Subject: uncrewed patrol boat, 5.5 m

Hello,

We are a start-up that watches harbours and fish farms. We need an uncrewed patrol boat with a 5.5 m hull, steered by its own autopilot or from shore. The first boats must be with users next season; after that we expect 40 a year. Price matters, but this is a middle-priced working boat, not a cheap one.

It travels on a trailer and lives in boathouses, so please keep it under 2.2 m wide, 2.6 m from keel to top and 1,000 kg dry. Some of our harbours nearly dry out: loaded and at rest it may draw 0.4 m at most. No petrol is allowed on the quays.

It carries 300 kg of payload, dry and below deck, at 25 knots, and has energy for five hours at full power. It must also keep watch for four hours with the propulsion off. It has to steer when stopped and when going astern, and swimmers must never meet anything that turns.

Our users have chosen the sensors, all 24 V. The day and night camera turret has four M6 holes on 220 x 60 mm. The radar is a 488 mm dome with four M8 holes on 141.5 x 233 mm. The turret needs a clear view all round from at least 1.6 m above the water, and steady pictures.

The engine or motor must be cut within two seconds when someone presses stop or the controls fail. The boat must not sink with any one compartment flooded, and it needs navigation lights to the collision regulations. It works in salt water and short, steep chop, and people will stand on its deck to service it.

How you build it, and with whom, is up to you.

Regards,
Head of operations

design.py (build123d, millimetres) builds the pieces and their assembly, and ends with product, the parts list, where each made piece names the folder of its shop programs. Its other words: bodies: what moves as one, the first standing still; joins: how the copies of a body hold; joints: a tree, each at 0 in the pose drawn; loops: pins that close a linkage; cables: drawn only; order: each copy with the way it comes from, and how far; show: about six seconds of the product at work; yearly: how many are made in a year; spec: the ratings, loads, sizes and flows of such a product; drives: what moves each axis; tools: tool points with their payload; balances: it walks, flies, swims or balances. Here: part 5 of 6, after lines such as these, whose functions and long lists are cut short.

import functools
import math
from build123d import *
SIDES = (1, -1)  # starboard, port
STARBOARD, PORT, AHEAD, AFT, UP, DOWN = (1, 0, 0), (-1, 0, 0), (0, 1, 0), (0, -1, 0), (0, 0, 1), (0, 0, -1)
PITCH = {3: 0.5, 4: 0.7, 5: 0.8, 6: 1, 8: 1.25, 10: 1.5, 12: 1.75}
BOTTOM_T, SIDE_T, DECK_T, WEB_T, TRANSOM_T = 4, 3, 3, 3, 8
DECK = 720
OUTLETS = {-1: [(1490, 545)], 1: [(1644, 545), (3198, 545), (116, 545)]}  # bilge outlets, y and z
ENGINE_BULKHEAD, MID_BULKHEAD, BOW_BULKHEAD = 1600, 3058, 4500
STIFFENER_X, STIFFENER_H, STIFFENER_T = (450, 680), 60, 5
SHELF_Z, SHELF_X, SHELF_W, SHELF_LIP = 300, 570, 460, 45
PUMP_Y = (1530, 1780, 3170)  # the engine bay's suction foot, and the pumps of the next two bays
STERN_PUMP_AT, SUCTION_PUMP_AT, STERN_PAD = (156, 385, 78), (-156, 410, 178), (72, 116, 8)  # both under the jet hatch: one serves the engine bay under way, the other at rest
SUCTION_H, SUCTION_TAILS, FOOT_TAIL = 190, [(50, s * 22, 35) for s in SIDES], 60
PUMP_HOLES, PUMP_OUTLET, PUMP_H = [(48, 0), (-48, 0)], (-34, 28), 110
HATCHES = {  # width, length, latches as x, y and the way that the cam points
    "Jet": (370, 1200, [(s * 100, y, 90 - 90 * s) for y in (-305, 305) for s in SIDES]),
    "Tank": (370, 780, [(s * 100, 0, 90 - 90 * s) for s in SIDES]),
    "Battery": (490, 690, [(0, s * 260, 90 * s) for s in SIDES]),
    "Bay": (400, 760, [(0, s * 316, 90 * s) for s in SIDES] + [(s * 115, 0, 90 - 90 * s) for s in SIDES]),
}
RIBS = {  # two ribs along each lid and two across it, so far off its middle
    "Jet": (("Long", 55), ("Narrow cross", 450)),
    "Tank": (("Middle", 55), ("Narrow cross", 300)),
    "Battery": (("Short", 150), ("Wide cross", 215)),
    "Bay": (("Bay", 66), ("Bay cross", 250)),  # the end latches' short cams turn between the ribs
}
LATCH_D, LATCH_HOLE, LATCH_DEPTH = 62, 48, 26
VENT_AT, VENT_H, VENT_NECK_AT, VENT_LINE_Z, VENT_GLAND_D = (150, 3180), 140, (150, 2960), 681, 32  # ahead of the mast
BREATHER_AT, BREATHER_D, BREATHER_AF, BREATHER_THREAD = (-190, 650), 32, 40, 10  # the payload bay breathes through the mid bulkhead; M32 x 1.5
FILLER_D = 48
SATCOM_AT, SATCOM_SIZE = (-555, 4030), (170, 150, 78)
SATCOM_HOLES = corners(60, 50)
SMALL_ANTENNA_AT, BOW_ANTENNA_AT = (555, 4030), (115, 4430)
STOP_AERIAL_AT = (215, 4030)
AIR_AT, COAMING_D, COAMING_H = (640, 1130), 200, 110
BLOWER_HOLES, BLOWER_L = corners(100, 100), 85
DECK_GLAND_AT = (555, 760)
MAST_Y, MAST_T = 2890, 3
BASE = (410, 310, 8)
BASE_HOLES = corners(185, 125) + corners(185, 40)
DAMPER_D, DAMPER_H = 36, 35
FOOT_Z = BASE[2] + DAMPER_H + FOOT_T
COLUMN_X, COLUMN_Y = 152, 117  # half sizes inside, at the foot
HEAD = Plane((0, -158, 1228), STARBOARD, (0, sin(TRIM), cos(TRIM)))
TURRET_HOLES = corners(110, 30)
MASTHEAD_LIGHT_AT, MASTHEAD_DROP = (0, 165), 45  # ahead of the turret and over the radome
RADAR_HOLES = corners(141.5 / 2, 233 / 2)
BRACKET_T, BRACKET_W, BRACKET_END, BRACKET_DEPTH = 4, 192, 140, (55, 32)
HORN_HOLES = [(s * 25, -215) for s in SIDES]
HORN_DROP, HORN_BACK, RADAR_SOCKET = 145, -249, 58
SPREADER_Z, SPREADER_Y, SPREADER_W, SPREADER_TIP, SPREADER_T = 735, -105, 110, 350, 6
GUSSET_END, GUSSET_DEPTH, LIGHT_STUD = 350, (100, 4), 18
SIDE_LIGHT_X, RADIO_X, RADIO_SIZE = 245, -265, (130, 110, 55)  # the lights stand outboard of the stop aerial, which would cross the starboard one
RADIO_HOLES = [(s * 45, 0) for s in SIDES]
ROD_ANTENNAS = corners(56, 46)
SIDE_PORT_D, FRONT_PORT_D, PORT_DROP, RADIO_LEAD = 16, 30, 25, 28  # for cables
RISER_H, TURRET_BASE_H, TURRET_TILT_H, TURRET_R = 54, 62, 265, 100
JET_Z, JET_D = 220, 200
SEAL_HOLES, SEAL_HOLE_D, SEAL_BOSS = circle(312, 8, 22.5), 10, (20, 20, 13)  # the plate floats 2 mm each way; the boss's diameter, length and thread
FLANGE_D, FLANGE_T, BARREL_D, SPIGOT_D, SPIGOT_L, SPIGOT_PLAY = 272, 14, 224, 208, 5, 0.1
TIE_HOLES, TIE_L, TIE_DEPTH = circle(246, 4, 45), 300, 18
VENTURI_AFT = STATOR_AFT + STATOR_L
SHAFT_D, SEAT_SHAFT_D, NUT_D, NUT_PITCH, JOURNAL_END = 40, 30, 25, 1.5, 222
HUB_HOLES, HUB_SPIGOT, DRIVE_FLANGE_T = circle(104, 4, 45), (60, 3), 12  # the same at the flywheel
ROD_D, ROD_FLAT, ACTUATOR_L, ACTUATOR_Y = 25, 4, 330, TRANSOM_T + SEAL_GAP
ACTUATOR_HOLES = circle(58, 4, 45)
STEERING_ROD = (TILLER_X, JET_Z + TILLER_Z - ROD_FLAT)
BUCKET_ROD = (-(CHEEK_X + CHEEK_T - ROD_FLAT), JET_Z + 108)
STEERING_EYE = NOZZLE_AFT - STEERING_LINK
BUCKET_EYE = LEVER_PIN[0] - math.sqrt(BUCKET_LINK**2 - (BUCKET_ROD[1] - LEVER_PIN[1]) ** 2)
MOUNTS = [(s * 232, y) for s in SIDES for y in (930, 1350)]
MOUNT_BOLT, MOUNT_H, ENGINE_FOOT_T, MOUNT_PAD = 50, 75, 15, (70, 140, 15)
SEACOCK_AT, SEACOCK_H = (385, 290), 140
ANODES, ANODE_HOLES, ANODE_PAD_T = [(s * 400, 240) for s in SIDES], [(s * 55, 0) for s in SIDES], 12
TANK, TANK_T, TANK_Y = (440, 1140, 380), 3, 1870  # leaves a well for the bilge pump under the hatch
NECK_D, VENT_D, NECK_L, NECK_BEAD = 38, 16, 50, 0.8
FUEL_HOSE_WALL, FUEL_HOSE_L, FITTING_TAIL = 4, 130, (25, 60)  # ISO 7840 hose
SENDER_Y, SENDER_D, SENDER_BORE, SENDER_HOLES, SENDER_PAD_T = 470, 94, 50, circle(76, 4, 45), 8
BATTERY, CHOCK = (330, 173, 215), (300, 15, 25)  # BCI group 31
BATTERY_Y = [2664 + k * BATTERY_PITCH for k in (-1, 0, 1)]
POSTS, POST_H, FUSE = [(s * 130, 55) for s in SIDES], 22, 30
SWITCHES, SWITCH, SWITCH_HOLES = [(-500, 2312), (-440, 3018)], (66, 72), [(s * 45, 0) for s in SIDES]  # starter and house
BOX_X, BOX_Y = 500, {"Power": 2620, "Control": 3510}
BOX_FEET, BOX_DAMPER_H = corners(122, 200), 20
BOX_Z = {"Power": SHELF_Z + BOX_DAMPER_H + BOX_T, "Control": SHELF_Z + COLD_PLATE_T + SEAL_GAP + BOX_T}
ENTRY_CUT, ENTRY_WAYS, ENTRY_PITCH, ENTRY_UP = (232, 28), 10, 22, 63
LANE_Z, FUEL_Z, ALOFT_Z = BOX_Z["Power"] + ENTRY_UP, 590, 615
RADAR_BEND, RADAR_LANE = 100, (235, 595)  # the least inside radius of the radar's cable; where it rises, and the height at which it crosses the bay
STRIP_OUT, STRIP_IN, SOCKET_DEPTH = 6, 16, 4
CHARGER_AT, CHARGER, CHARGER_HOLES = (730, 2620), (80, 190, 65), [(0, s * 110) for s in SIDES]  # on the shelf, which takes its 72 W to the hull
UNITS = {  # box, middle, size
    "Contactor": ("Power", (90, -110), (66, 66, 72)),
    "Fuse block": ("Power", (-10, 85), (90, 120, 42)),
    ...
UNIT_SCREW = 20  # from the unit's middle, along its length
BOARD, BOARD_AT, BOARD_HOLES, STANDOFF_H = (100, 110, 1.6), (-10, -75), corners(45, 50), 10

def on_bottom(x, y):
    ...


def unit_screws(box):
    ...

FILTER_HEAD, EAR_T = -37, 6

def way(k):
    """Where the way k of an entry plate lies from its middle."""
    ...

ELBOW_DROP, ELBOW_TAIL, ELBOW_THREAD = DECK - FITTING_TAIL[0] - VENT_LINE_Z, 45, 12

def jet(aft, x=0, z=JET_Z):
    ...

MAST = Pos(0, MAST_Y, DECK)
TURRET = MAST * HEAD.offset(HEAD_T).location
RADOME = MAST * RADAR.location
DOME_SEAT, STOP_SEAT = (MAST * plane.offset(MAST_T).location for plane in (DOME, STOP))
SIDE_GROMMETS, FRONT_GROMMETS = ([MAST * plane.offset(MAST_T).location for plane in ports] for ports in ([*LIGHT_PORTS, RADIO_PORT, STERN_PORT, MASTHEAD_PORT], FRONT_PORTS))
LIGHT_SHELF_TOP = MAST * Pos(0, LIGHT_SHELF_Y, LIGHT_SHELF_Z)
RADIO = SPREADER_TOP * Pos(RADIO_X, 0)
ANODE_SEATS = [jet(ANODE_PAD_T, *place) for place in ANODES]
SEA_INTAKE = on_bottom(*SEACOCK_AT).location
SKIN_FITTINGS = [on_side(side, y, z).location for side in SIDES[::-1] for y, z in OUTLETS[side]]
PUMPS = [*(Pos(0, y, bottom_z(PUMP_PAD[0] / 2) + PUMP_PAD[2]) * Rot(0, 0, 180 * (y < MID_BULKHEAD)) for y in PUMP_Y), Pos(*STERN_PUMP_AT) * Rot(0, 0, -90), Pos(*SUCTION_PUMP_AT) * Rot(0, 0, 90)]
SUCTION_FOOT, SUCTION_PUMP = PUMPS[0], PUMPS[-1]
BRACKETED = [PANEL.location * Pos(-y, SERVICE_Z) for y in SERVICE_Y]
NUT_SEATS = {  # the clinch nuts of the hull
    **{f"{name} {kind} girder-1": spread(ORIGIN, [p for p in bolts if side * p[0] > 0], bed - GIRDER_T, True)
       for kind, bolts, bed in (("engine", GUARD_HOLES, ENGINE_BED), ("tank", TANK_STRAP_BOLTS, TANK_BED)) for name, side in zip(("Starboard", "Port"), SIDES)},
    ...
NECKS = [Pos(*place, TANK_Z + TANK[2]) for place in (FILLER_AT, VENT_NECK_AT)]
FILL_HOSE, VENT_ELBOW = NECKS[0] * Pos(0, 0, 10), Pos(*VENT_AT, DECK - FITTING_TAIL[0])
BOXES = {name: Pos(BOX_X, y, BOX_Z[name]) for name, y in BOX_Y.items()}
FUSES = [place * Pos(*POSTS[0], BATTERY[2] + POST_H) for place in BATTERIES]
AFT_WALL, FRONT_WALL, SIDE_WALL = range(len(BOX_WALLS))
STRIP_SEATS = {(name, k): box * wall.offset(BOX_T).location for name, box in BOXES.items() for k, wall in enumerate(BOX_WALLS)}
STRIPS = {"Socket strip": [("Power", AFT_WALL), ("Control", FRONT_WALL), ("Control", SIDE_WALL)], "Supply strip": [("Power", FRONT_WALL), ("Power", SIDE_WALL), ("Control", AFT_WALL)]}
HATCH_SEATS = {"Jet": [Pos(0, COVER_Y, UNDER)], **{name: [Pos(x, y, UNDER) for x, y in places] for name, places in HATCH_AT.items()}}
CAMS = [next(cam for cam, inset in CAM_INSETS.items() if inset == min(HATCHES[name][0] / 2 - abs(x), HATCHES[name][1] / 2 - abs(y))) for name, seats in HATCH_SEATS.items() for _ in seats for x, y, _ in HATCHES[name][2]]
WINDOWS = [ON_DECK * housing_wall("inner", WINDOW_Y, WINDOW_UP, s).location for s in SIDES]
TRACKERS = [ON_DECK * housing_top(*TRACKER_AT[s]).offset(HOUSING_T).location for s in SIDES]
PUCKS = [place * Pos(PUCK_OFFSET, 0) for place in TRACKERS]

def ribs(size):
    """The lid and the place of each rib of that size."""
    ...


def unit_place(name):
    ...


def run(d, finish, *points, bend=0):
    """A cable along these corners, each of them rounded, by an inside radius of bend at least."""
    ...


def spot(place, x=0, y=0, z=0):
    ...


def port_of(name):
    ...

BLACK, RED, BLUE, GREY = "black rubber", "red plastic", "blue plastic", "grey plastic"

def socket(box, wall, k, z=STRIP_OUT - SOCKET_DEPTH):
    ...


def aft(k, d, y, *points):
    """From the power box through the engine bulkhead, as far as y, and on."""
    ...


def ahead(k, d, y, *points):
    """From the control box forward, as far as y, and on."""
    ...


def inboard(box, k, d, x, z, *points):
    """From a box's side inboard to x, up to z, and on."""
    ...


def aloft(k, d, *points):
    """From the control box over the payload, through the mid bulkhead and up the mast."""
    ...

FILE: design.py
def to_radar(k, d):
    """Up the mast in wide bends, which pass under the cables beside it."""
    start, (x, z) = socket("Control", SIDE_WALL, ENTRY_WAYS - 1 - k), RADAR_LANE
    return run(d, BLACK, start, (x, start.Y, start.Z), (x, start.Y, z), (way(k), start.Y, z), (way(k), MID_BULKHEAD + 80, ALOFT_Z), (way(k), MAST_Y, ALOFT_Z), rising(k),
               spot(RADOME, way(k), -470, RADAR_SOCKET), spot(RADOME, way(k), -238, RADAR_SOCKET), bend=RADAR_BEND)


def rising(k, z=150):
    return way(k), MAST_Y, DECK + z


def to_housing(side):
    x, y, tip = side * DECK_GLAND_AT[0], DECK_GLAND_AT[1], spot(TRACKERS[side < 0], z=-18)
    return (x, y, DECK + 60), (side * 730, y, DECK + 60), (side * 730, y + 110, DECK + 60), (tip.X + side * 60, y + 110, DECK + 110), (tip.X, tip.Y, DECK + 110), tip  # with a loop for lifting the housing


def on_switch(k, x, y):
    return SWITCHES[k][0] + x * SWITCH[0] / 2, SWITCHES[k][1] + y * SWITCH[0] / 2, SWITCH_Z


def to_power_box(finish, k, down, z, *points):
    end = socket("Power", SIDE_WALL, k)
    return run(10, finish, *points, (down, end.Y, z), (down, end.Y, LANE_Z), end)


def between_boxes(k, d, finish):
    start, end = socket("Power", FRONT_WALL, k), socket("Control", AFT_WALL, k)
    return run(d, finish, start, (start.X, MID_BULKHEAD + 60, start.Z), end - (0, 60, 0), end)


def to_outlet(k, *points):
    return run(24, GREY, *points, spot(SKIN_FITTINGS[k], z=-135), spot(SKIN_FITTINGS[k], z=-45))


def from_pump(k):
    return spot(PUMPS[k], *PUMP_OUTLET, PUMP_H - 20), spot(PUMPS[k], *PUMP_OUTLET, 215)


POST_TOP, SWITCH_Z = SHELF_Z + BATTERY[2] + POST_H, SHELF_Z + 58
FUSE_Z = POST_TOP + FUSE / 2
PLUS_X, MINUS_X = (x - SHELF_X for x, _ in POSTS)
POST_Y = [y + POSTS[0][1] for y in BATTERY_Y]
PUMP_TOPS = [spot(pump, z=PUMP_H) for pump in PUMPS]
OUTLET_Y = [spot(pump, *PUMP_OUTLET).Y for pump in PUMPS]
SUCTION_IN, SUCTION_OUT = (spot(SUCTION_PUMP, *tail) for tail in SUCTION_TAILS)
SENDER_AFT, CHARGER_Z = TANK_Y + SENDER_Y - 18, SHELF_Z + 25
SEPARATOR_IN, SEPARATOR_OUT = spot(BRACKETED[1], -45, FILTER_HEAD, 50), spot(BRACKETED[1], 0, FILTER_HEAD, 96)
STRAINER_IN, STRAINER_OUT = spot(BRACKETED[0], 45, FILTER_HEAD, 55), spot(BRACKETED[0], 0, FILTER_HEAD, 106)
FIRE_SWITCH = spot(BRACKETED[2], -14, 20, 62)
UNDER_SPREADER = spot(MAST, z=SPREADER_Z - PORT_DROP).Z
SPREADER_LINE = MAST_Y + SPREADER_Y
BOARD_TERMINALS = {"supply": (-30, -44), "stop": (-10, -44), "radio": (10, -44), "watchdog": (30, -44), "fire": (10, 44), "run": (30, 44)}
WIRING = {  # inside the boxes: diameter, colour, from, and to; an end is a unit, a terminal of the stop board, or a wall's way
    "Power": [
        (6, RED, "Fuse block", [(SIDE_WALL, 9), (FRONT_WALL, 9), (FRONT_WALL, 5), "Contactor"]),  # battery, charger, control box
        (6, BLACK, "Fuse block", [(SIDE_WALL, 7)]),  # battery minus
        (4, RED, "Fuse block", [(AFT_WALL, 0), (AFT_WALL, 6), (SIDE_WALL, 0), (FRONT_WALL, 0), "supply", "CAN hub"]),  # the four bilge pumps
        (6, RED, "Contactor", ["Branch fuses"]),
        (5, RED, "Branch fuses", [(AFT_WALL, 4), (AFT_WALL, 5), (AFT_WALL, 8)]),  # bucket, steering, blowers
        (4, GREY, "Contactor", ["run", (AFT_WALL, 2)]),  # its coil, and the engine's run input
        (4, GREY, "stop", [(SIDE_WALL, 2)]),
        (4, GREY, "radio", [(FRONT_WALL, 2)]),
        (4, GREY, "watchdog", [(FRONT_WALL, 3)]),
        (4, GREY, "fire", [(AFT_WALL, 3)]),
        (4, BLUE, "CAN hub", [(FRONT_WALL, 1), (SIDE_WALL, 1), *((AFT_WALL, k) for k in (1, 2, 4, 5, 7))]),  # autopilot, sender, trackers, engine, actuators
    ],
    "Control": [
        (6, RED, "Distributor", [(AFT_WALL, 5)]),
        (4, RED, "Distributor", ["Computer", "Autopilot", "Modem", "Stop receiver", "Ethernet switch", (FRONT_WALL, 0), *((SIDE_WALL, k) for k in range(9))]),  # satellite terminal and mast
        (4, BLUE, "Ethernet switch", ["Computer", "Modem", "Distributor", (FRONT_WALL, 0), *((SIDE_WALL, k) for k in (4, 5, 6, 7))]),  # dome, turret, radar, radio
        (4, BLUE, "Autopilot", ["Computer", (AFT_WALL, 1)]),
        (4, GREY, "Computer", [(AFT_WALL, 3)]),  # heartbeat
        (4, GREY, "Stop receiver", [(AFT_WALL, 2), (FRONT_WALL, 1)]),  # contact and aerial
        (4, BLACK, "Modem", [(FRONT_WALL, 2), (FRONT_WALL, 7)]),  # aerials
    ],
}


def wire_end(box, end, n, d, level):
    """Corners from the nth terminal of an end up to the level at which the wire crosses its box."""
    if isinstance(end, tuple):
        points = [socket(box, *end, -STRIP_IN), socket(box, *end, -STRIP_IN - 3.5 * d)]
    elif end in BOARD_TERMINALS:
        points = [spot(BOXES[box] * Pos(*BOARD_AT), *BOARD_TERMINALS[end], STANDOFF_H + BOARD[2])]
    else:
        width, length, high = UNITS[end][2]
        points = [spot(unit_place(end), (n % 4 - 1.5) * width / 5, (n // 4 - 2) * length / 6, high)]
    return [*points, (points[-1].X, points[-1].Y, level)]


def box_wires(box):
    wires, used = [], []
    for d, finish, start, ends in WIRING[box]:
        for end in ends:
            level = BOX_Z[box] + 132 - 4 * (len(wires) % 8)
            a, b = (wire_end(box, name, used.count(name), d, level) for name in (start, end))
            wires.append(run(d, finish, *a, *b[::-1]))
            used += [start, end]
    return wires


# Supply, two-wire: the hull carries no current
#   12 V: starter battery, 100 Ah, through a 300 A fuse on its post and a switch, on 35 mm2 to the starter and the engine controller.
#     The 80 A alternator charges it, and feeds the charger (12 to 24 V, 46 A in, 20 A out) through the engine's 60 A breaker, on 10 mm2.
#   24 V: two lithium iron phosphate batteries, 50 Ah each, in parallel, each through a 50 A fuse on its post; a switch; 16 mm2 to the fuse block.
#     The mean load is 17 A, and the peak 70 A. The fuse block feeds
#     - through a 60 A fuse and the contactor, on 10 mm2, the branch fuses: steering and bucket actuator, 15 A each at the peak, each on its own 20 A fuse and 2.5 mm2,
#       with drivers, brakes and position sensors built in, commanded on CAN; two blowers, 3 A each (port in, starboard out), on 7.5 A and 1.5 mm2, whose shutters spring shut when they stop
#     - past the contactor: four bilge pumps, 3 A each, each on its own 5 A fuse; the stop board, 0.3 A; tank sender and trackers, by the CAN hub
#     - the control box's distributor, 20 A: computer, autopilot, modem, stop receiver, Ethernet switch, turret 2 A, radar 2.5 A (8 A fuse),
#       dome 0.5 A, radio 1 A, horn 2 A, four lights 0.1 A each, satellite terminal 1.5 A
# Stop: mast button, radio stop, the extinguisher's pressure switch and the watchdog lie in series with the stop board's relay.
#   This holds the contactor, whose auxiliary contact closes the engine's run input.
#   The computer withholds the watchdog's heartbeat when an actuator falls silent on CAN, so a dead helm stops the engine.
CABLES = [
    run(12, RED, spot(FUSES[0], 0, -FUSE / 2, FUSE / 2), spot(FUSES[0], 0, -90, FUSE / 2), (-410, SWITCHES[0][1], FUSE_Z), (-410, SWITCHES[0][1], SWITCH_Z), on_switch(0, 1, 0)),
    run(12, RED, on_switch(0, 0, -1), on_switch(0, 0, -2), (way(7) - BOX_X, 2100, LANE_Z), (way(7) - BOX_X, port_of("starter plus").Y, LANE_Z), port_of("starter plus")),
    run(12, BLACK, (MINUS_X, POST_Y[0], POST_TOP), (MINUS_X, POST_Y[0], 590), (MINUS_X, 2400, 590), (way(2) - BOX_X, 2310, 480), (way(2) - BOX_X, 2150, LANE_Z), (way(2) - BOX_X, port_of("starter minus").Y, LANE_Z), port_of("starter minus")),
    run(10, RED, spot(FUSES[1], 0, FUSE / 2, FUSE / 2), spot(FUSES[2], 0, -FUSE / 2, FUSE / 2)),
    run(10, BLACK, (MINUS_X, POST_Y[1] + 10, POST_TOP - 5), (MINUS_X, POST_Y[2] - 10, POST_TOP - 5)),
    run(10, RED, spot(FUSES[2], -FUSE / 2, 0, FUSE / 2), spot(FUSES[2], -90, 0, FUSE / 2), (PLUS_X - 90, SWITCHES[1][1], FUSE_Z), (PLUS_X - 90, SWITCHES[1][1], SWITCH_Z), on_switch(1, -1, 0)),
    to_power_box(RED, 9, 270, 600, on_switch(1, 1, 0), (-290, SWITCHES[1][1], SWITCH_Z), (-290, SWITCHES[1][1], 600), (-290, BOX_Y["Power"] + way(9), 600)),
    to_power_box(BLACK, 7, 295, ALOFT_Z, (MINUS_X, POST_Y[1], POST_TOP), (MINUS_X, POST_Y[1], ALOFT_Z)),
    aft(0, 6, 370, (235, 370, LANE_Z), (235, 500, 400), (-60, 500, 420), (-60, SUCTION_PUMP_AT[1], 420), spot(SUCTION_PUMP, z=SUCTION_H + 52), spot(SUCTION_PUMP, z=SUCTION_H)),
    aft(1, 6, 1510, (BOX_X + way(1), 1510, 607), (-480, 1510, 607), (-480, DECK_GLAND_AT[1], 607), (-DECK_GLAND_AT[0], DECK_GLAND_AT[1], 607), *to_housing(-1)),
    aft(2, 10, port_of("controller").Y, port_of("controller")),  # CAN and run input
    aft(3, 5, 830, (BOX_X + way(3), 830, FIRE_SWITCH.Z), (FIRE_SWITCH.X, 830, FIRE_SWITCH.Z), FIRE_SWITCH),
    aft(4, 9, 395, (215, 395, LANE_Z), (215, 480, LANE_Z), (0, 480, LANE_Z), (0, 330, LANE_Z), (BUCKET_ROD[0] + 31, 330, LANE_Z)),  # bucket actuator
    aft(5, 9, 320, (STEERING_ROD[0] + 31, 320, LANE_Z)),  # steering actuator
    aft(6, 6, PUMP_TOPS[3].Y, (PUMP_TOPS[3].X, PUMP_TOPS[3].Y, LANE_Z), PUMP_TOPS[3]),
    aft(7, 6, DECK_GLAND_AT[1], *to_housing(1)),
    aft(8, 6, 1440, (BOX_X + way(8), 1440, 670), (AIR_AT[0], 1320, 670), (AIR_AT[0], AIR_AT[1] + 98, 670)),  # starboard blower
    run(6, BLACK, (AIR_AT[0] - 98, AIR_AT[1], 670), (490, AIR_AT[1], 670), (490, 1470, 622), (-AIR_AT[0], 1470, 622), (-AIR_AT[0], 1300, 670), (-AIR_AT[0], AIR_AT[1] + 98, 670)),  # on to the port blower
    run(14, BLACK, port_of("alternator"), port_of("alternator") + (0, 0, 60), (BOX_X + way(9), port_of("alternator").Y, 510), (BOX_X + way(9), port_of("alternator").Y, LANE_Z), (BOX_X + way(9), 2340, LANE_Z),
        (CHARGER_AT[0], 2340, CHARGER_Z + 10), (CHARGER_AT[0], CHARGER_AT[1] - CHARGER[1] / 2, CHARGER_Z)),  # feeds the charger
    run(12, RED, (CHARGER_AT[0], CHARGER_AT[1] + CHARGER[1] / 2, CHARGER_Z), (CHARGER_AT[0], 2930, CHARGER_Z), (BOX_X + way(9), 2930, LANE_Z), socket("Power", FRONT_WALL, 9)),
    *(run(4, BLACK, spot(puck, z=-18), spot(puck, z=-45), spot(tracker, -5, 0, -45), spot(tracker, -5, 0, -18)) for puck, tracker in zip(PUCKS, TRACKERS)),
    run(6, BLACK, socket("Power", SIDE_WALL, 0), (270, BOX_Y["Power"] + way(0), LANE_Z), (270, 1835, LANE_Z), (0, 1835, 300), (0, PUMP_Y[1], 240), PUMP_TOPS[1]),
    inboard("Power", 1, 6, 285, FUEL_Z, (0, BOX_Y["Power"] + way(1), FUEL_Z), (0, SENDER_AFT + 36, FUEL_Z)),
    inboard("Power", 2, 5, 310, 575, (way(0), MAST_Y, 575), rising(0, 110), spot(STOP_SEAT, z=-45), spot(STOP_SEAT)),  # the mast button's own pair
    run(6, BLACK, socket("Power", FRONT_WALL, 0), (BOX_X + way(0), 3130, LANE_Z), (180, 3130, LANE_Z), (180, 3130, 220), (0, PUMP_Y[2], 220), PUMP_TOPS[2]),
    *(between_boxes(k, d, finish) for k, d, finish in ((1, 8, BLUE), (2, 6, GREY), (3, 6, GREY), (5, 12, RED))),  # CAN, radio stop, heartbeat, 24 V
    ahead(0, 8, SATCOM_AT[1], (*SATCOM_AT, LANE_Z), (*SATCOM_AT, DECK)),
    ahead(1, 6, 3900, (*STOP_AERIAL_AT, 600), (*STOP_AERIAL_AT, DECK - 18)),
    ahead(2, 6, 4100, (*BOW_ANTENNA_AT, 450), (*BOW_ANTENNA_AT, DECK - 18)),
    ahead(7, 6, SMALL_ANTENNA_AT[1], (*SMALL_ANTENNA_AT, DECK - 18)),
    aloft(1, 5, rising(1), spot(SIDE_GROMMETS[1], z=28), spot(LIGHT_SHELF_TOP, -SIDE_LIGHT_X, 0, -LIGHT_STUD - 20), spot(LIGHT_SHELF_TOP, -SIDE_LIGHT_X, 0, -LIGHT_STUD)),
    aloft(2, 7, rising(2), (way(2), SPREADER_LINE + RADIO_LEAD, UNDER_SPREADER), (RADIO_X, SPREADER_LINE + RADIO_LEAD, UNDER_SPREADER), spot(RADIO, 0, RADIO_LEAD)),
    to_radar(3, 10),
    aloft(4, 9, rising(4), spot(TURRET, z=-90), spot(TURRET, z=RISER_H)),  # ends at the slip ring
    aloft(5, 6, rising(5), spot(DOME_SEAT, 20, 0, -45), spot(DOME_SEAT)),
    aloft(6, 6, rising(6), spot(RADOME, 0, HORN_BACK - 110, -HORN_DROP), spot(RADOME, 0, HORN_BACK, -HORN_DROP)),
    aloft(7, 4, rising(7), spot(SIDE_GROMMETS[3], z=-43), spot(SIDE_GROMMETS[3], z=10)),
    aloft(8, 5, rising(8), spot(SIDE_GROMMETS[0], z=28), spot(LIGHT_SHELF_TOP, SIDE_LIGHT_X, 0, -LIGHT_STUD - 20), spot(LIGHT_SHELF_TOP, SIDE_LIGHT_X, 0, -LIGHT_STUD)),
    aloft(9, 4, rising(9), spot(SIDE_GROMMETS[4], z=-40), spot(SIDE_GROMMETS[4], z=25), spot(TURRET, *MASTHEAD_LIGHT_AT, -MASTHEAD_DROP), spot(TURRET, *MASTHEAD_LIGHT_AT, -LIGHT_STUD)),
    run(8, BLACK, spot(MAST, *BASE_HOLES[1], BASE[2] + 8.4), spot(MAST, *BASE_HOLES[1], FOOT_Z), spot(MAST, -200, 70, FOOT_Z - 5), spot(MAST, -COLUMN_X - 10, 55, FOOT_Z - 5)),  # earth strap across the dampers
    run(5, GREY, spot(jet(VENTURI_AFT), *TIE_HOLES[3], FLANGE_T + 14), spot(jet(VENTURI_AFT), TIE_HOLES[3][0] + 25, TIE_HOLES[3][1] - 25, FLANGE_T + 14), (150, -VENTURI_AFT, JET_Z - 110), spot(ANODE_SEATS[0], *ANODE_HOLES[1], 50),
        spot(ANODE_SEATS[0], *ANODE_HOLES[1], 18)),  # bonds the pump to a hull anode
    *box_wires("Power"),
    *box_wires("Control"),
    run(14, BLACK, (way(6), SENDER_AFT, FUEL_Z), (way(6), 1545, FUEL_Z), (SEPARATOR_IN.X, 1545, FUEL_Z), (SEPARATOR_IN.X, 1400, SEPARATOR_IN.Z), SEPARATOR_IN),  # fuel feed
    run(14, BLACK, SEPARATOR_OUT, (port_of("fuel in").X, SEPARATOR_OUT.Y, SEPARATOR_OUT.Z), (port_of("fuel in").X, SEPARATOR_OUT.Y, port_of("fuel in").Z), port_of("fuel in")),
    run(14, BLACK, port_of("fuel out"), (way(5), SENDER_AFT, FUEL_Z)),  # fuel return
    run(30, BLUE, spot(SEA_INTAKE, z=SEACOCK_H), spot(SEA_INTAKE, z=SEACOCK_H + 60), (STRAINER_IN.X, SEACOCK_AT[1], STRAINER_IN.Z), STRAINER_IN),  # raw water
    run(30, BLUE, STRAINER_OUT, STRAINER_OUT - (125, 0, 0), port_of("raw water") - (0, 130, 0), port_of("raw water")),
    run(VENT_D + 2 * FUEL_HOSE_WALL, BLACK, spot(NECKS[1], z=NECK_L), (VENT_AT[0], VENT_NECK_AT[1], VENT_LINE_Z), spot(VENT_ELBOW, 0, -ELBOW_TAIL, -ELBOW_DROP)),  # the tank's vent line, which drains back
    run(24, GREY, SUCTION_IN, SUCTION_IN + (0, 30, 0), (SUCTION_IN.X, 610, 128), (SUCTION_IN.X, 1400, 128), (SUCTION_IN.X, PUMP_Y[0], 190), (0, PUMP_Y[0], 190), spot(SUCTION_FOOT, z=FOOT_TAIL)),
    to_outlet(0, SUCTION_OUT, SUCTION_OUT + (0, 35, 0), (-150, 660, 350), (-580, 660, 470), (-580, OUTLETS[-1][0][0], 470)),
    to_outlet(1, *from_pump(1), (330, OUTLETS[1][0][0], 545)),
    to_outlet(2, *from_pump(2), (185, OUTLET_Y[2], 256), (185, OUTLET_Y[2], 565)),
    to_outlet(3, *from_pump(3), (215, OUTLETS[1][2][0], 330), (500, OUTLETS[1][2][0], 545)),
]


# ================================================================ product

PLATE, BAR, CAST = "aluminium 5052-H32", "aluminium 6061-T6", "aluminium A356"
STAINLESS, ACETAL, LAMINATE = "stainless steel 316", "acetal (POM)", "phenolic laminate"  # the shaft is cold-drawn bar
EPDM, NBR, SPONGE = "rubber EPDM", "rubber NBR", "foam"  # the foam is closed-cell EPDM
GAP_PAD = "silicone"  # a filled grade, 3 W/m K
PAINT, DARK, WHITE, CHARCOAL, BRIGHT = "#8d9296 paint", "#1c1d1f plastic", "#e9eaea plastic", "#3a3d42 paint", "stainless steel"


def made(material, finish, *names):
    return {name: {"folder": name.lower().replace(" ", "_"), "material": material, "finish": finish} for name in names}


def standard(size, *names):
    return {name: {"bought": size, "finish": BRIGHT} for name in names}


def bought(what, finish, grams, *threads, **more):
    return {"bought": what, "finish": finish, "grams": grams, **({"threads": [t for group in threads for t in group]} if threads else {}), **more}


def tapped(d, points, z0, z1, pitch=0, male=False):
    return [{"male": male, "d": d, "pitch": pitch or PITCH[d], "from": [x, y, z0], "to": [x, y, z1]} for x, y in points]


def screwed(d, z0, z1, pitch=0):
    return tapped(d, [(0, 0)], z0, z1, pitch, True)


def numbers(name, *which):
    return [f"{name}-{k}" for k in which]


def all_of(name, count, first=1):
    return numbers(name, *range(first, first + count))


def one(*names):
    return [f"{name}-1" for name in names]


def pivot(k):
    return [f"{name}-{k}" for name in ("Pivot", "Pivot washer", "Short sleeve")]


def each(kind, names, *others):
    return [[name, other, kind] for name in names for other in others]


def paired(kind, names, others):
    return [[name, other, kind] for name, other in zip(names, others)]


def put(names, way=None, travel=0):
    return {"put": [names] if isinstance(names, str) else list(names), **({"from": [round(c, 4) for c in Vector(way).normalized()], "travel": travel} if way is not None else {})}


def led(names, *path):
    return {"put": [names] if isinstance(names, str) else list(names), "path": [list(move) for move in path]}


def group(name, *steps):
    return {"group": name, "steps": list(steps)}


def out_of(place, sign=1):
    return Plane(place).z_dir * sign


def singly(names, places, travel, sign=1):
    return [put(name, out_of(place, sign), travel) for name, place in zip(names, places)]


def hinge(name, on, place, axis=None, span=None):
    return {"name": name, "type": "hinge", "on": on, "moves": name, "at": list(place.position), "axis": list(axis or out_of(place)), **({"range": list(span)} if span else {})}


ENGINE_UNIT, TURRET_UNIT = "marine diesel engine, 4 cylinders, 110 kW at 4000 rpm, 12 V starter and alternator", "camera turret on its riser, with pan and tilt servo motors, thermal and daylight, 24 V 50 W, IPX6"
RADAR_UNIT, DOME_UNIT = "19 inch radome radar with scanner motor, 24 V 60 W, IPX6", "dome camera with pan and tilt motors, Ethernet, 24 V 12 W, IP67"
STEERING_UNIT, BUCKET_UNIT = "linear actuator with holding brake, 24 V 15 A, 3 kN, 50 mm/s, 110 mm stroke, CAN, IP67", "linear actuator with holding brake, 24 V 15 A, 2.5 kN, 75 mm/s, 150 mm stroke, CAN, IP67"
BEARING_UNIT, SEAL_UNIT = "matched pair of sealed angular contact ball bearings 7308 B, back to back", "mechanical face seal for a 40 mm shaft"
ROD_THREAD = {name: [{"male": False, "d": 10, "pitch": 1.5, "from": [0, ROD_FLAT, -eye - ACTUATOR_Y], "to": [0, -ROD_D / 2, -eye - ACTUATOR_Y]}] for name, eye in (("Steering", STEERING_EYE), ("Bucket", BUCKET_EYE))}
HORN_THREADS = [{"male": False, "d": 6, "pitch": 1, "from": [x, HORN_DROP - BRACKET_T, 34], "to": [x, HORN_DROP - BRACKET_T - 14, 34]} for x, _ in HORN_HOLES]
UNIT_THREADS = tapped(4, [(0, s * UNIT_SCREW) for s in SIDES], 0, 10)
ANTENNA_STUD, CENTRE = screwed(16, 0, -18, 1.5), [(0, 0)]
POST_THREAD = tapped(8, POSTS[:1], BATTERY[2] + POST_H, BATTERY[2] + POST_H - 14)

FITTING_THREAD = screwed(FILLER_D, 0, -FITTING_TAIL[0], 1.5)
RIB_SIZES = list(dict.fromkeys(size for pair in RIBS.values() for size, _ in pair))

PIECES = {  # screws are A4-70; those without a locking nut or patch are set with threadlocker
    **made(PLATE, PAINT, "Keel pad", "Starboard bottom", "Port bottom", "Starboard side", "Port side", "Starboard bevel", "Port bevel", "Foredeck", "Transom", "Gunwale", "Engine bulkhead",
           "Mid bulkhead", "Bow bulkhead", "Engine frame", "Mid frame", "Aft floor", "Middle floor", "Forward floor", "Forefoot floor", "Bow frame", "Bow floor", "Starboard engine girder", "Port engine girder", "Bed knee", "Anode pad",
           "Starboard tank girder", "Port tank girder", "Box shelf", "Battery shelf", "Payload floor", "Pump pad", "Bow eye", "Intake block", "Grate bar", "Stern pad", "Mount pad", "Muffler shelf", "Service panel",
           "Engine ledge", "Mid ledge", "Bow ledge", "Starboard deck girder", "Port deck girder", "Tank carling", "Bay carling", "Tank beam", "Bay beam", "Transom post", "Cold plate", *(f"{size} rib" for size in RIB_SIZES),
           "Deck", "Cover frame", "Engine cover", "Mast backing", "Ring doubler", *(f"{name} {part}" for name in HATCHES for part in ("landing", "hatch")),
           "Starboard housing", "Port housing", "Baffle", "Inner cleat", "Outer cleat", "Mast base", "Mast foot", "Mast column", "Mast front", "Mast head", "Port spreader", "Spreader gusset", "Radar bracket"),
    **made(BAR, PAINT, "Transom angle", "Aft stiffener", "Mid stiffener", "Aft tank stiffener", "Forward tank stiffener", "Light shelf", "Duct lip", "Duct toe", "Chock", "Tank chock", "Fence", "Middle beam", "Transom beam", "Seal boss", "Bearer", "Coaming", "Weir"),
    **made(PLATE, "aluminium", "Tank shell", "Tank back", "Tank front", "Tank baffle", "Tank top", "Sender pad", "Power box", "Control box", "Box rim", "Box lid", "Coupling guard"),
    **made(PLATE, CHARCOAL, "Scoop", "Scoop plate", "Cheek", "Lever cheek", "Seal plate", "Seal ring"),
    **made(PLATE, "#141516 paint", "Grille"),
    **made(BAR, "aluminium", "Filler neck", "Vent neck", "Bearing housing", "Bearing cap", "Tail cone"),
    **made(BAR, CHARCOAL, "Impeller casing"),
    **made(CAST, CHARCOAL, "Intake housing", "Stator", "Venturi", "Steering nozzle"),
    **made(STAINLESS, BRIGHT, "Jet shaft", "Bearing sleeve", "Coupling hub", "Long sleeve", "Short sleeve", "Steering link", "Bucket link", "Tank strap", "Battery strap", "Gland ring"),
    **made(ACETAL, DARK, "Wear ring", "Rod gland"),
    **made("PA12", DARK, "Hand cover"),
    **made(LAMINATE, "#5b3a22 plastic", "Long bush", "Short bush"),
    **made(SPONGE, BLACK, "Cover gasket", "Box gasket", "Mast gasket", "Strap pad", *(f"{name} gasket" for name in HATCHES)),
    **made(EPDM, BLACK, "Outlet gasket"),
    **made(NBR, BLACK, "Tank pad", "Sender gasket", "Intake gasket", "Hand gasket", "Gland gasket", "Seal gasket"),
    **made(GAP_PAD, "grey rubber", "Heat pad"),
    **made("FR4", "green plastic", "Stop board"),
    **standard("ISO4762 M3x8", "Board screw"), **standard("ISO4762 M5x12", "Pump screw", "Sender screw", "Deck screw", "Radio screw"), **standard("ISO4762 M5x85", "Dome screw"),
    **standard("ISO4762 M6x10", "Ring screw"), **standard("ISO4762 M6x12", "Box screw"), **standard("ISO4762 M6x16", "Bracket screw"), **standard("ISO4762 M6x25", "Outlet screw"),
    **standard("ISO4762 M6x35", "Seal screw"), **standard("ISO4762 M6x40", "Gland screw"), **standard("ISO4762 M8x20", "Anode screw"), **standard("ISO4762 M8x120", "Housing screw"), **standard(f"ROD M10x{TIE_L}", "Tie stud"),
    **standard("ISO4762 M8x16", "Disc screw"), **standard("ISO4762 M10x30", "Pivot"), **standard("ISO4762 M10x40", "Nozzle pivot"), **standard("ISO10642 M8x20", "Intake screw"),
    **standard("ISO7380 M4x10", "Lid screw", "Unit screw", "Grille screw"), **standard("ISO7380 M4x12", "Button screw"), **standard("ISO7380 M5x10", "Cover screw"), **standard("ISO10642 M8x16", "Damper screw"),
    **standard("ISO4017 M6x12", "Strap bolt"), **standard("ISO4017 M6x16", "Horn screw"), **standard("ISO4017 M6x20", "Turret bolt"), **standard("ISO4017 M8x25", "Radome bolt", "Hand bolt"), **standard("ISO4017 M10x25", "Mount bolt", "Hub bolt", "Flywheel screw"),
    **standard("ISO4017 M10x30", "Mast bolt"), **standard("ISO7089 M8", "Radome washer", "Hand washer"), **standard("ISO7089 M10", "Tie washer"),
    **standard("ISO7040 M6", "Outlet nut"), **standard("ISO7040 M10", "Tie nut"), **standard("ISO7040 M12", "Foot nut"),
    **standard("ISO4035 M10", "Lever nut"), **standard("ISO4035 M12", "Light nut"), **standard("ISO4035 M16x1.5", "Antenna nut"), **standard("ISO4035 M20x1.5", "Fitting nut", "Ring nut"),
    **standard("CLINCH M4", "Button nut"), **standard("CLINCH M5", "Dome nut"), **standard("CLINCH M6", "Hull nut"), **standard("STANDOFF M3x12", "Standoff"),
    "Outlet washer": {"bought": "NYLON M6", "finish": WHITE}, "Mast washer": bought("stainless sealing washer M10 with a bonded rubber face", BRIGHT, 3),
    "Pivot washer": bought("large stainless washer ISO 7093 M10", BRIGHT, 12),
    "Pilot seal": {"bought": "ORING 56x2.5", "finish": BLACK, "material": NBR},
    "Transom seal": {"bought": "ORING 266x5", "finish": BLACK, "material": NBR}, "Seal washer": bought("thick stainless washer DIN 7349 M6", BRIGHT, 5),
    "Key": bought("stainless parallel key DIN 6885 A 8 x 7 x 63", BRIGHT, 27),
    "Lock nut": bought("stainless lock nut KM5, self-locking", BRIGHT, 30, tapped(NUT_D, CENTRE, 0, 7, NUT_PITCH)),
    "Outer ring": bought(BEARING_UNIT, "steel", 760), "Inner ring": bought(BEARING_UNIT, "steel", 500),
    "Seal seat": bought(SEAL_UNIT, DARK, 50), "Seal rotor": bought(SEAL_UNIT, BRIGHT, 140),
    "Lip seal": bought("radial shaft seal 50 x 65 x 8", BLACK, 16, material="rubber NBR"),
    "Wiper": bought("rod seal with wiper 25 x 33 x 6", BLACK, 3, material="rubber NBR"),
    "Tail bush": bought("water-lubricated shaft bearing 22 x 32 x 60", BLACK, 60),
    "Impeller": bought("waterjet impeller 200 mm, three blades, free-vortex loading, left-handed, cast stainless steel", BRIGHT, 4800),
    "Steering actuator": bought(STEERING_UNIT, "aluminium", 3600, tapped(6, ACTUATOR_HOLES, 0, 14)), "Steering rod": bought(STEERING_UNIT, BRIGHT, 1200, ROD_THREAD["Steering"]),
    "Bucket actuator": bought(BUCKET_UNIT, "aluminium", 3600, tapped(6, ACTUATOR_HOLES, 0, 14)), "Bucket rod": bought(BUCKET_UNIT, BRIGHT, 1200, ROD_THREAD["Bucket"]),
    "Engine": bought(ENGINE_UNIT, "#5f7f9c paint", 228000), "Flywheel": bought(ENGINE_UNIT, "steel", 20000, tapped(10, HUB_HOLES, 0, 18)),
    "Drive shaft": bought("drive shaft with two constant-velocity joints and slip, 800 N m, 8 degrees a joint", "steel", 5200),
    "Engine mount": bought("marine engine mount, M12 stud", BLACK, 950, screwed(12, MOUNT_H, MOUNT_H + 36)),
    "Muffler": bought("waterlock muffler with gooseneck, 6 litres, 76 mm", DARK, 3400),
    "Riser hose": bought("corrugated wet exhaust hose, 76 mm bore", BLACK, 560, material=EPDM), "Exhaust hose": bought("wet exhaust hose, 76 mm bore", BLACK, 440, material=EPDM),
    "Fill hose": bought("fuel hose ISO 7840 A2, 38 mm bore", BLACK, 100, material=NBR), "Vent gland": bought("bulkhead gland for a 24 mm hose", BLACK, 14, material=NBR),
    "Fill clamp": bought("worm-drive hose clamp, 32 to 50 mm", BRIGHT, 25), "Vent elbow": bought("hose elbow M20 x 1.5 with a 16 mm tail", BRIGHT, 90, screwed(20, 0, ELBOW_THREAD, 1.5)),
    "Hose clamp": bought("T-bolt hose clamp, 86 to 91 mm", BRIGHT, 90),
    "Exhaust outlet": bought("transom outlet with flap for a wet exhaust, 76 mm", BRIGHT, 750),
    "Anode": bought("hull anode, aluminium alloy, 110 mm centres", "zinc", 520), "Disc anode": bought("disc anode, aluminium alloy, 40 mm", "zinc", 40),
    "Drain plug": bought("drain plug in its flanged sleeve, M20, composite", DARK, 15, screwed(20, 0, -18, 1.5)),
    "Sea intake": bought("through-hull scoop intake G1, composite", DARK, 60, screwed(33, 0, 26, 2.3)), "Seacock": bought("flanged ball seacock G1 with hose tail, composite", DARK, 380, tapped(33, CENTRE, 0, 30, 2.3)),
    "Strainer": bought("raw water strainer, 25 mm", GREY, 900), "Separator": bought("fuel filter and water separator with shut-off valve", WHITE, 900),
    "Extinguisher": bought("automatic extinguisher, 2 kg, with pressure switch", "red paint", 3600),
    "Bilge pump": bought("bilge pump 24 V 70 W with level switch (on at 25 mm) and non-return valve, which unclips from its strainer base", RED, 550),
    "Suction pump": bought("self-priming diaphragm bilge pump 24 V 70 W, passes debris, tries the bilge every few minutes and stops when dry", GREY, 1700),
    "Suction foot": bought("open bilge suction foot for 19 mm hose", DARK, 70),
    "Skin fitting": bought("through-hull outlet for 19 mm hose", DARK, 25, screwed(20, SIDE_T, -18, 1.5)),
    "Foam block": bought("closed-cell buoyancy block, 43 litres", "#e3dcb0 plastic", 1400, material="foam"),
    "Sender": bought("tank level sender with fuel pick-up, anti-siphon valve and return, CAN", DARK, 450),
    "Blanking plug": bought("blanking grommet, 48 mm", BLACK, 14, material=EPDM), "Deck gland": bought("deck cable gland, 20 mm", BLACK, 8, material=EPDM),
    "Side grommet": bought("cable grommet, 16 mm", BLACK, 2, material=EPDM), "Front grommet": bought("cable grommet, 30 mm", BLACK, 6, material=EPDM),
    "Starter battery": bought("AGM starter battery 12 V 100 Ah, group 31", DARK, 29000, POST_THREAD),
    "House battery": bought("lithium iron phosphate battery 24 V 50 Ah, group 31, with protection and thermistor", "#24508f plastic", 11500, POST_THREAD),
    "Starter fuse": bought("battery terminal fuse 300 A", RED, 70, screwed(8, 0, -11)), "House fuse": bought("battery terminal fuse 50 A", RED, 70, screwed(8, 0, -11)),
    "Battery switch": bought("battery isolator switch 300 A", RED, 280),
    "Box damper": bought("vibration damper 25 x 20, M6", BLACK, 28, screwed(6, BOX_DAMPER_H, BOX_DAMPER_H + 10), tapped(6, CENTRE, 0, 11)),
    "Mast damper": bought("fail-safe vibration damper 36 x 35, M8, 2.5 kN in tension", BLACK, 90, screwed(8, DAMPER_H, DAMPER_H + 10), tapped(8, CENTRE, 0, 11)),
    "Entry plate": bought("cable entry plate, ten ways, IP67", DARK, 90),
    "Socket strip": bought("panel strip of ten keyed push-pull sockets, 20 A, IP67", GREY, 300), "Supply strip": bought("panel strip of keyed push-pull sockets, three of 100 A and four of 20 A, IP67", GREY, 380),
    "Ethernet switch": bought("Ethernet switch, eight ports, 24 V 8 W", BLUE, 450, UNIT_THREADS), "Distributor": bought("switched power distributor 24 V 30 A, sixteen fused outputs", DARK, 350, UNIT_THREADS),
    "CAN hub": bought("CAN junction block, eight ways, with terminator and 24 V tap", GREY, 120, UNIT_THREADS),
    "Charger": bought("potted battery charger 12 V to 24 V, 20 A, IP67, full output to 60 C", "blue paint", 2200), "Contactor": bought("sealed contactor 24 V 100 A with auxiliary contact", DARK, 430, UNIT_THREADS),
    "Fuse block": bought("fuse block 24 V 100 A, twelve ways, with minus bar", DARK, 350, UNIT_THREADS), "Branch fuses": bought("fuse block 24 V 60 A, four ways: 20 A, 20 A, 7.5 A and a spare", DARK, 120, UNIT_THREADS),
    "Computer": bought("rugged fanless mission computer 24 V 40 W, cooled through its base", "dark grey paint", 2100, UNIT_THREADS),
    "Autopilot": bought("autopilot with inertial unit and CAN, 24 V 3 W", "#d07a1c plastic", 150, UNIT_THREADS), "Modem": bought("cellular modem with AIS receiver, 24 V 6 W", GREY, 380, UNIT_THREADS),
    "Stop receiver": bought("radio stop receiver, 24 V 2 W", "yellow plastic", 160, UNIT_THREADS),
    "Latch": bought("flush quarter-turn compression latch, 62 mm", BRIGHT, 140, tapped(8, CENTRE, -LATCH_DEPTH, -12), screwed(LATCH_HOLE, 0, -20, 1.5)), "Latch cam": bought("long adjustable cam for a compression latch, 22 x 8", BRIGHT, 149, screwed(8, -LATCH_DEPTH, -14)),
    "Short cam": bought("short adjustable cam for a compression latch, 22 x 8", BRIGHT, 119, screwed(8, -LATCH_DEPTH, -14)),
    "Mooring ring": bought("folding deck ring, M20 stud", BRIGHT, 330, screwed(20, 0, -24, 1.5)),
    "Filler": bought("deck filler with cap, 38 mm", BRIGHT, 380, FITTING_THREAD), "Deck port": bought("deck fitting with cap, 38 mm bore", BRIGHT, 340, FITTING_THREAD),
    "Mushroom vent": bought("mushroom vent with ball float, 40 mm bore", GREY, 110, FITTING_THREAD),
    "Breather": bought("pressure-equalising membrane vent M32 x 1.5 with O-ring, 16 l/min at 12 mbar, IP68", DARK, 20, screwed(BREATHER_D, 0, -BREATHER_THREAD, 1.5)),
    "Breather nut": bought("polyamide lock nut M32 x 1.5", DARK, 5, tapped(BREATHER_D, CENTRE, 0, 6, 1.5)),
    "Tank vent": bought("hooded standpipe tank vent with flame screen and float valve", BRIGHT, 900, FITTING_THREAD, tapped(20, CENTRE, -FITTING_TAIL[0], -10, 1.5)),
    **{name: bought("ring nut M48 x 1.5", DARK, 30, tapped(FILLER_D, CENTRE, 0, 10, 1.5)) for name in ("Filler nut", "Latch nut")},
    "Blower": bought("axial blower 24 V 70 W, 200 mm", DARK, 1500, *(tapped(5, BLOWER_HOLES, s * BLOWER_L / 2, s * (BLOWER_L / 2 - 8)) for s in SIDES)), "Shutter": bought("spring-closed butterfly shutter, 200 mm", "aluminium", 350),
    "Hand screw": bought("T-handle screw M8 x 18", DARK, 25, screwed(8, 0, -18)),
    "Satellite terminal": bought("satellite terminal, 24 V 35 W", WHITE, 1400, tapped(5, SATCOM_HOLES, 0, 12)),
    "Cellular antenna": bought("cellular antenna, stud mount", WHITE, 190, ANTENNA_STUD), "Bow antenna": bought("AIS and positioning antenna, stud mount", WHITE, 150, ANTENNA_STUD),
    "Stop aerial": bought("UHF whip aerial for the radio stop, stud mount", DARK, 90, ANTENNA_STUD),
    "Tracker": bought("low-profile satellite tracker, CAN, 24 V 3 W", DARK, 380, ANTENNA_STUD), "Position antenna": bought("GNSS antenna, stud mount", WHITE, 60, ANTENNA_STUD),
    "Turret riser": bought(TURRET_UNIT, WHITE, 900, tapped(6, TURRET_HOLES, 0, 14)),
    "Turret base": bought(TURRET_UNIT, "#34363a plastic", 1900), "Turret yoke": bought(TURRET_UNIT, WHITE, 2000), "Turret ball": bought(TURRET_UNIT, WHITE, 2100),
    "Thermal window": bought(TURRET_UNIT, DARK, 36), "Daylight window": bought(TURRET_UNIT, DARK, 8),
    "Radome pan": bought(RADAR_UNIT, WHITE, 3200, tapped(8, RADAR_HOLES, 0, 22)), "Radome cover": bought(RADAR_UNIT, WHITE, 1400), "Radar array": bought(RADAR_UNIT, "aluminium", 1900),
    "Dome body": bought(DOME_UNIT, WHITE, 1100), "Dome bubble": bought(DOME_UNIT, "#15171b plastic", 90), "Dome platform": bought(DOME_UNIT, DARK, 260), "Dome camera": bought(DOME_UNIT, DARK, 180),
    "Horn": bought("hailer horn 24 V 40 W", "#5a5d61 plastic", 1300, HORN_THREADS),
    "Radio": bought("mesh radio, four aerials, 24 V 25 W, IP67", DARK, 1100, tapped(8, ROD_ANTENNAS, RADIO_SIZE[2], RADIO_SIZE[2] - 12), tapped(5, RADIO_HOLES, 0, 12)),
    "Rod antenna": bought("rod antenna, 185 mm", DARK, 40, screwed(8, 0, -10)),
    "Side light": bought("LED side light 24 V 2 W", DARK, 90, screwed(12, 0, -LIGHT_STUD)), "Stern light": bought("LED stern light 24 V 2 W", DARK, 110, screwed(12, 0, -LIGHT_STUD)),
    "Masthead light": bought("LED masthead light, white, 225 degrees, 24 V 2 W", DARK, 110, screwed(12, 0, -LIGHT_STUD)),
    "Stop button": bought("emergency stop button, latching, IP67", "#5a1714 plastic", 110),
}

BOTTOMS, HULL_SIDES, BEVELS = (one(f"Starboard {name}", f"Port {name}") for name in ("bottom", "side", "bevel"))
ENGINE_GIRDERS, TANK_GIRDERS, HOUSINGS = (one(f"Starboard {name}", f"Port {name}") for name in ("engine girder", "tank girder", "housing"))
BULKHEADS, FLOOR_PLATES = one("Engine bulkhead", "Mid bulkhead", "Bow bulkhead"), one("Aft floor", "Middle floor", "Forward floor", "Forefoot floor", "Bow frame", "Bow floor")
LIDS = [(name, k + 1) for name, seats in HATCH_SEATS.items() for k in range(len(seats))]
LATCH_LIDS = [f"{name} hatch-{k}" for name, k in LIDS for _ in HATCHES[name][2]]
ENTRY_HOSTS = ["Engine bulkhead-1"] * 3 + ["Mid bulkhead-1"] * 2 + ["Mast base-1"]
STRIP_WALLS = {f"{name}-{k + 1}": wall for name, walls in STRIPS.items() for k, wall in enumerate(walls)}
NUT_HOSTS = [name for name, places in NUT_SEATS.items() for _ in places]
RIB_LIDS = {f"{size} rib-{k + 1}": lid_name for size in RIB_SIZES for k, (lid_name, _) in enumerate(ribs(size))}
LEDGES, DECK_GIRDERS, FRAMES = one("Engine ledge", "Mid ledge", "Bow ledge"), one("Starboard deck girder", "Port deck girder"), all_of("Engine frame", 2) + all_of("Mid frame", 2)
CARLINGS, HALF_BEAMS = all_of("Tank carling", 2) + all_of("Bay carling", 2), all_of("Tank beam", 2) + all_of("Bay beam", 2)
TANK_STIFFENERS = all_of("Aft tank stiffener", 2) + all_of("Forward tank stiffener", 2)
CAM_NAMES = [f"{cam}-{CAMS[:k + 1].count(cam)}" for k, cam in enumerate(CAMS)]


def ribs_of(lid_name, crosswise):
    return [name for name, home in RIB_LIDS.items() if home == lid_name and ("cross" in name) == crosswise]


DECK_LANDINGS = [f"{name} landing-{k}" for name, k in LIDS[1:]]

# Welds are MIG, and continuous on the skin, the bulkheads, the tank and round every opening. Glue is a polyurethane adhesive sealant.
# Fittings and screws that pierce the hull, the deck or a bulkhead and have no gasket of their own are bedded in it, as are the pump's spigots; the film isn't drawn
JOINS = [
    *each("weld", BOTTOMS, "Keel pad-1", "Transom-1", "Bow eye-1", *BULKHEADS, *FLOOR_PLATES, *all_of("Pump pad", 3)), [*BOTTOMS, "weld"],
    *paired("weld", BOTTOMS, HULL_SIDES), *paired("weld", HULL_SIDES, BEVELS), *paired("weld", BEVELS, all_of("Gunwale", 2)), *each("weld", HULL_SIDES + BEVELS, "Transom-1", *BULKHEADS),
    *each("weld", BEVELS + BOTTOMS, "Foredeck-1"), *paired("weld", BOTTOMS, BEVELS), *each("weld", all_of("Chock", 4), "Battery shelf-1"), *each("weld", [*one("Keel pad", "Transom angle"), *all_of("Gunwale", 2), *DECK_GIRDERS], "Transom-1"),
    *paired("weld", BOTTOMS * 2, ENGINE_GIRDERS + TANK_GIRDERS), *each("weld", all_of("Anode pad", 2), "Transom-1"),
    *(join for plates in (ENGINE_GIRDERS, BOTTOMS) for join in paired("weld", all_of("Bed knee", 4), [plates[x < 0] for x, _ in MOUNTS])), *each("weld", all_of("Tank chock", 2), *TANK_GIRDERS),
    *paired("weld", all_of("Engine frame", 2) + all_of("Mid frame", 2), ENGINE_GIRDERS + TANK_GIRDERS), *each("weld", ENGINE_GIRDERS, "Transom-1"), *each("weld", ENGINE_GIRDERS + TANK_GIRDERS, "Engine bulkhead-1"), *each("weld", TANK_GIRDERS, "Mid bulkhead-1"),
    *(join for name in ("Engine frame", "Mid frame") for plates in (BOTTOMS, HULL_SIDES) for join in paired("weld", all_of(name, 2), plates)),
    *(join for name in ("Aft stiffener", "Mid stiffener") for join in paired("weld", all_of(name, 4), [BOTTOMS[0]] * 2 + [BOTTOMS[1]] * 2)),
    *each("weld", one("Box shelf", "Battery shelf", "Payload floor"), "Mid bulkhead-1"), *paired("weld", one("Box shelf", "Battery shelf"), all_of("Mid frame", 2)), *each("weld", FLOOR_PLATES[:3], "Payload floor-1"),
    *each("weld", one("Intake block", "Engine bulkhead"), "Keel pad-1"), *paired("weld", all_of("Stern pad", 2), ENGINE_GIRDERS), *each("weld", one("Duct lip", "Duct toe"), "Intake block-1", *all_of("Grate bar", 4)),
    *each("weld", [*all_of("Transom post", 2), "Transom beam-1", *all_of("Seal boss", len(SEAL_HOLES))], "Transom-1"), *each("weld", all_of("Transom post", 2), "Transom beam-1", "Transom angle-1"), *paired("weld", all_of("Transom post", 2), ENGINE_GIRDERS),
    *each("weld", CARLINGS[:2], *BULKHEADS[:2]), *each("weld", CARLINGS[2:], *BULKHEADS[1:], *all_of("Middle beam", 2)), *paired("weld", HALF_BEAMS, CARLINGS), *paired("weld", HALF_BEAMS, all_of("Mid frame", 2) + BEVELS),
    *paired("weld", all_of("Bay beam", 2), all_of("Gunwale", 2)), *each("weld", all_of("Bearer", 2), "Battery shelf-1", "Mid frame-2", "Mid bulkhead-1"), ["Cold plate-1", "Payload floor-1", "weld"],
    *paired("weld", LEDGES, BULKHEADS), *each("weld", all_of("Gunwale", 2), *BULKHEADS, *LEDGES, "Foredeck-1"), ["Bow ledge-1", "Foredeck-1", "weld"], *paired("weld", FRAMES, all_of("Gunwale", 2) * 2), *paired("weld", FRAMES, BEVELS * 2),
    *each("weld", DECK_GIRDERS, "Transom angle-1", "Engine bulkhead-1"), *each("weld", [DECK_GIRDERS[0], BOTTOMS[0]], "Service panel-1"), *each("weld", [ENGINE_GIRDERS[1], BOTTOMS[1]], "Muffler shelf-1"), ["Fence-1", "Payload floor-1", "weld"],
    *paired("weld", all_of("Mount pad", 4), [ENGINE_GIRDERS[x < 0] for x, _ in MOUNTS]), *paired("weld", all_of("Aft stiffener", 4) + all_of("Mid stiffener", 4), [name for name in FRAMES for _ in STIFFENER_X]),
    *each("weld", all_of("Aft stiffener", 4), "Transom-1", "Engine bulkhead-1"), *each("weld", all_of("Mid stiffener", 4), *BULKHEADS[:2]),
    *(join for hosts in (BOTTOMS * 2, all_of("Mid frame", 2) * 2, [name for name in BULKHEADS[:2] for _ in SIDES]) for join in paired("weld", TANK_STIFFENERS, hosts)),
    *paired("press", all_of("Hull nut", len(NUT_HOSTS)), NUT_HOSTS), *paired("glue", all_of("Entry plate", len(ENTRY_HOSTS)), ENTRY_HOSTS), *([name, f"{box} box-1", "glue"] for name, (box, _) in STRIP_WALLS.items()),
    *each("press", one("Seal seat", "Outer ring"), "Bearing housing-1"), ["Inner ring-1", "Bearing sleeve-1", "press"], *each("press", ["Seal rotor-1", *all_of("Key", 2)], "Jet shaft-1"), ["Lip seal-1", "Bearing cap-1", "press"],
    ["Wear ring-1", "Impeller casing-1", "press"], *each("press", one("Tail bush", "Tail cone"), "Stator-1"), *each("press", all_of("Long bush", 2), "Venturi-1"), *each("weld", one("Cheek", "Lever cheek") + all_of("Scoop", 2), *all_of("Scoop plate", 2)), [*all_of("Scoop", 2), "weld"],
    *paired("press", all_of("Short bush", 6), one("Cheek", "Lever cheek", "Steering link", "Steering link", "Bucket link", "Bucket link")), *paired("press", all_of("Wiper", 2), all_of("Rod gland", 2)),
    *each("clamp", all_of("Hose clamp", 4), "Riser hose-1"), *each("clamp", all_of("Hose clamp", 4, 5), "Exhaust hose-1"), *each("press", one("Engine", "Muffler"), "Riser hose-1"), *each("press", one("Muffler", "Exhaust outlet"), "Exhaust hose-1"),
    *each("clamp", all_of("Fill clamp", 4), "Fill hose-1"), *each("press", one("Filler neck", "Filler"), "Fill hose-1"), ["Vent gland-1", "Mid bulkhead-1", "glue"],
    *paired("glue", all_of("Foam block", 4), all_of("Engine frame", 2) + all_of("Mid frame", 2)), *paired("glue", all_of("Strap pad", 5), all_of("Tank strap", 2) + all_of("Battery strap", 3)), *paired("glue", all_of("Tank pad", 2), TANK_GIRDERS),
    *each("weld", [*one("Tank back", "Tank front", "Tank top"), *all_of("Tank baffle", 2)], "Tank shell-1"), *each("weld", one("Tank back", "Tank front", "Sender pad", "Filler neck", "Vent neck"), "Tank top-1"),
    *paired("weld", all_of("Box rim", 2), one("Power box", "Control box")), *paired("glue", all_of("Box gasket", 2), all_of("Box rim", 2)), *each("press", all_of("Standoff", 4), "Power box-1"),
    *each("weld", [*one("Cover frame", "Mast backing"), *DECK_LANDINGS, *all_of("Ring doubler", 2), *all_of("Coaming", 2), *all_of("Weir", 2), *all_of("Inner cleat", 4), *all_of("Outer cleat", 4)], "Deck-1"),
    *each("glue", [*all_of("Gunwale", 2), "Transom angle-1", "Foredeck-1", *BULKHEADS, *LEDGES, *DECK_GIRDERS, *CARLINGS, *HALF_BEAMS, *all_of("Middle beam", 2), *all_of("Deck gland", 2)], "Deck-1"), *paired("glue", all_of("Shutter", 2), all_of("Coaming", 2)), ["Jet landing-1", "Engine cover-1", "weld"], ["Cover gasket-1", "Cover frame-1", "glue"],
    *([f"{name} gasket-{k}", f"{name} landing-{k}", "glue"] for name, k in LIDS), *paired("weld", RIB_LIDS, RIB_LIDS.values()), *paired("weld", all_of("Baffle", 2), HOUSINGS),
    *(join for name, k in LIDS for join in each("weld", ribs_of(f"{name} hatch-{k}", False), *ribs_of(f"{name} hatch-{k}", True))),
    *each("weld", one("Mast column", "Mast front"), "Mast foot-1", "Mast head-1"), *each("weld", ["Mast front-1", "Port spreader-1", *all_of("Spreader gusset", 2)], "Mast column-1"), *each("weld", all_of("Spreader gusset", 2), "Port spreader-1"),
    *each("weld", one("Radar bracket", "Light shelf"), "Mast front-1"), ["Mast gasket-1", "Mast base-1", "glue"],
    *each("press", all_of("Dome nut", 3) + all_of("Button nut", 2), "Mast column-1"), *each("press", numbers("Side grommet", 3, 4) + all_of("Blanking plug", 2), "Mast column-1"), *each("press", [*all_of("Front grommet", 2), *numbers("Side grommet", 1, 2, 5)], "Mast front-1"),
]

HIGH = 900  # lifts a piece clear of the hull
ALOFT, UPRIGHT = (0, 0, HIGH), HEAD.z_dir


def with_nuts(name, *first):
    nuts = [f"Hull nut-{k + 1}" for k, host in enumerate(NUT_HOSTS) if host == name]
    return [group(name[:-2].lower(), put(name), put(nuts, out_of(NUT_SEATS[name][0]), 150)), led(f"@{name[:-2].lower()}", *first, ALOFT)]


def hatch_steps(name, k):
    latches = [n + 1 for n, lid_name in enumerate(LATCH_LIDS) if lid_name == f"{name} hatch-{k}"]
    return [put(f"{name} gasket-{k}", UP, 40),
            group(f"{name} lid {k}", put(f"{name} hatch-{k}"), *(put(ribs_of(f"{name} hatch-{k}", crosswise), DOWN, 60) for crosswise in (True, False)), put(numbers("Latch", *latches), UP, 50), put(numbers("Latch nut", *latches), DOWN, 70)),
            put(f"@{name} lid {k}", UP, 70), put([CAM_NAMES[n - 1] for n in latches], DOWN, 80)]


def box_steps(name, k, first, seat, *more):
    strips = [strip for strip, (box, _) in STRIP_WALLS.items() if box == name]
    return [group(f"{name} box", put(f"{name} box-1"), put(f"Box rim-{k}", UP, 30), *singly(strips, [STRIP_SEATS[STRIP_WALLS[strip]] for strip in strips], 40), put(one(*(unit for unit in UNITS if UNITS[unit][0] == name)), UP, 200),
                  put(all_of("Unit screw", len(unit_screws(name)), first), DOWN, 30), *more, put(f"Box gasket-{k}", UP, 30)),
            put(seat, UP, HIGH), put(f"@{name} box", UP, HIGH), put(all_of("Box screw", 4, 4 * k - 3), UP, HIGH), put(f"Box lid-{k}", UP, HIGH), put(all_of("Lid screw", 8, 8 * k - 7), UP, HIGH)]


def link_steps(name, first, out):
    return [group(f"{name} link", put(f"{name} link-1"), put(all_of("Short bush", 2, first), -out, 20), put(all_of("Short sleeve", 2, first), -out, 30)),
            put(f"@{name} link", out, 40), put(all_of("Pivot washer", 2, first), out, 30), put(all_of("Pivot", 2, first), out, 60)]


def flange_steps(name, along):
    return [led(numbers(name, *which), (0, 26 * along, 0), (100 * side, 0, 0), (0, 0, 140), (100, 0, 0), ALOFT) for which, side in zip(((1, 4), (2, 3)), SIDES)]


def housing_steps(k):
    window, top = out_of(WINDOWS[k - 1]), out_of(TRACKERS[k - 1])
    return [group(f"housing {k}", put(HOUSINGS[k - 1]), put(f"Baffle-{k}", DOWN, 250), led(f"Grille-{k}", -window * 25, (0, 0, -250)), put(all_of("Grille screw", 4, 4 * k - 3), window, 30),
                  put([f"Tracker-{k}", f"Position antenna-{k}"], top, 40), put(numbers("Antenna nut", k, k + 2), -top, 250)), put(f"@housing {k}", UP, 300)]


ORDER = [
    # the hull is welded in a cradle
    put("Keel pad-1"), put(BOTTOMS[0], (1, 0, -1), 600), put(BOTTOMS[1], (-1, 0, -1), 600), put("Transom-1", AFT, 100),
    group("grate", put("Intake block-1"), put(one("Duct lip", "Duct toe"), UP, 30), led(all_of("Grate bar", 4), (0, 4, -4), (0, 0, -60))), put("@grate", DOWN, 100),
    put(all_of("Anode pad", 2), AFT, 60), put(all_of("Seal boss", len(SEAL_HOLES)), AHEAD, 40), put(all_of("Bed knee", 4), UP, HIGH), put(all_of("Aft stiffener", 4), UP, HIGH), put(all_of("Mid stiffener", 4), UP, HIGH),
    *singly(FRAMES, [on_bottom(s, 0).location for s in SIDES * 2], HIGH), put(TANK_STIFFENERS, UP, HIGH), *(step for name in ENGINE_GIRDERS + TANK_GIRDERS for step in with_nuts(name)),
    put([*BULKHEADS, *FLOOR_PLATES], UP, HIGH), put(all_of("Transom post", 2), UP, HIGH), put("Transom beam-1", UP, HIGH), put(all_of("Bearer", 2), UP, HIGH),
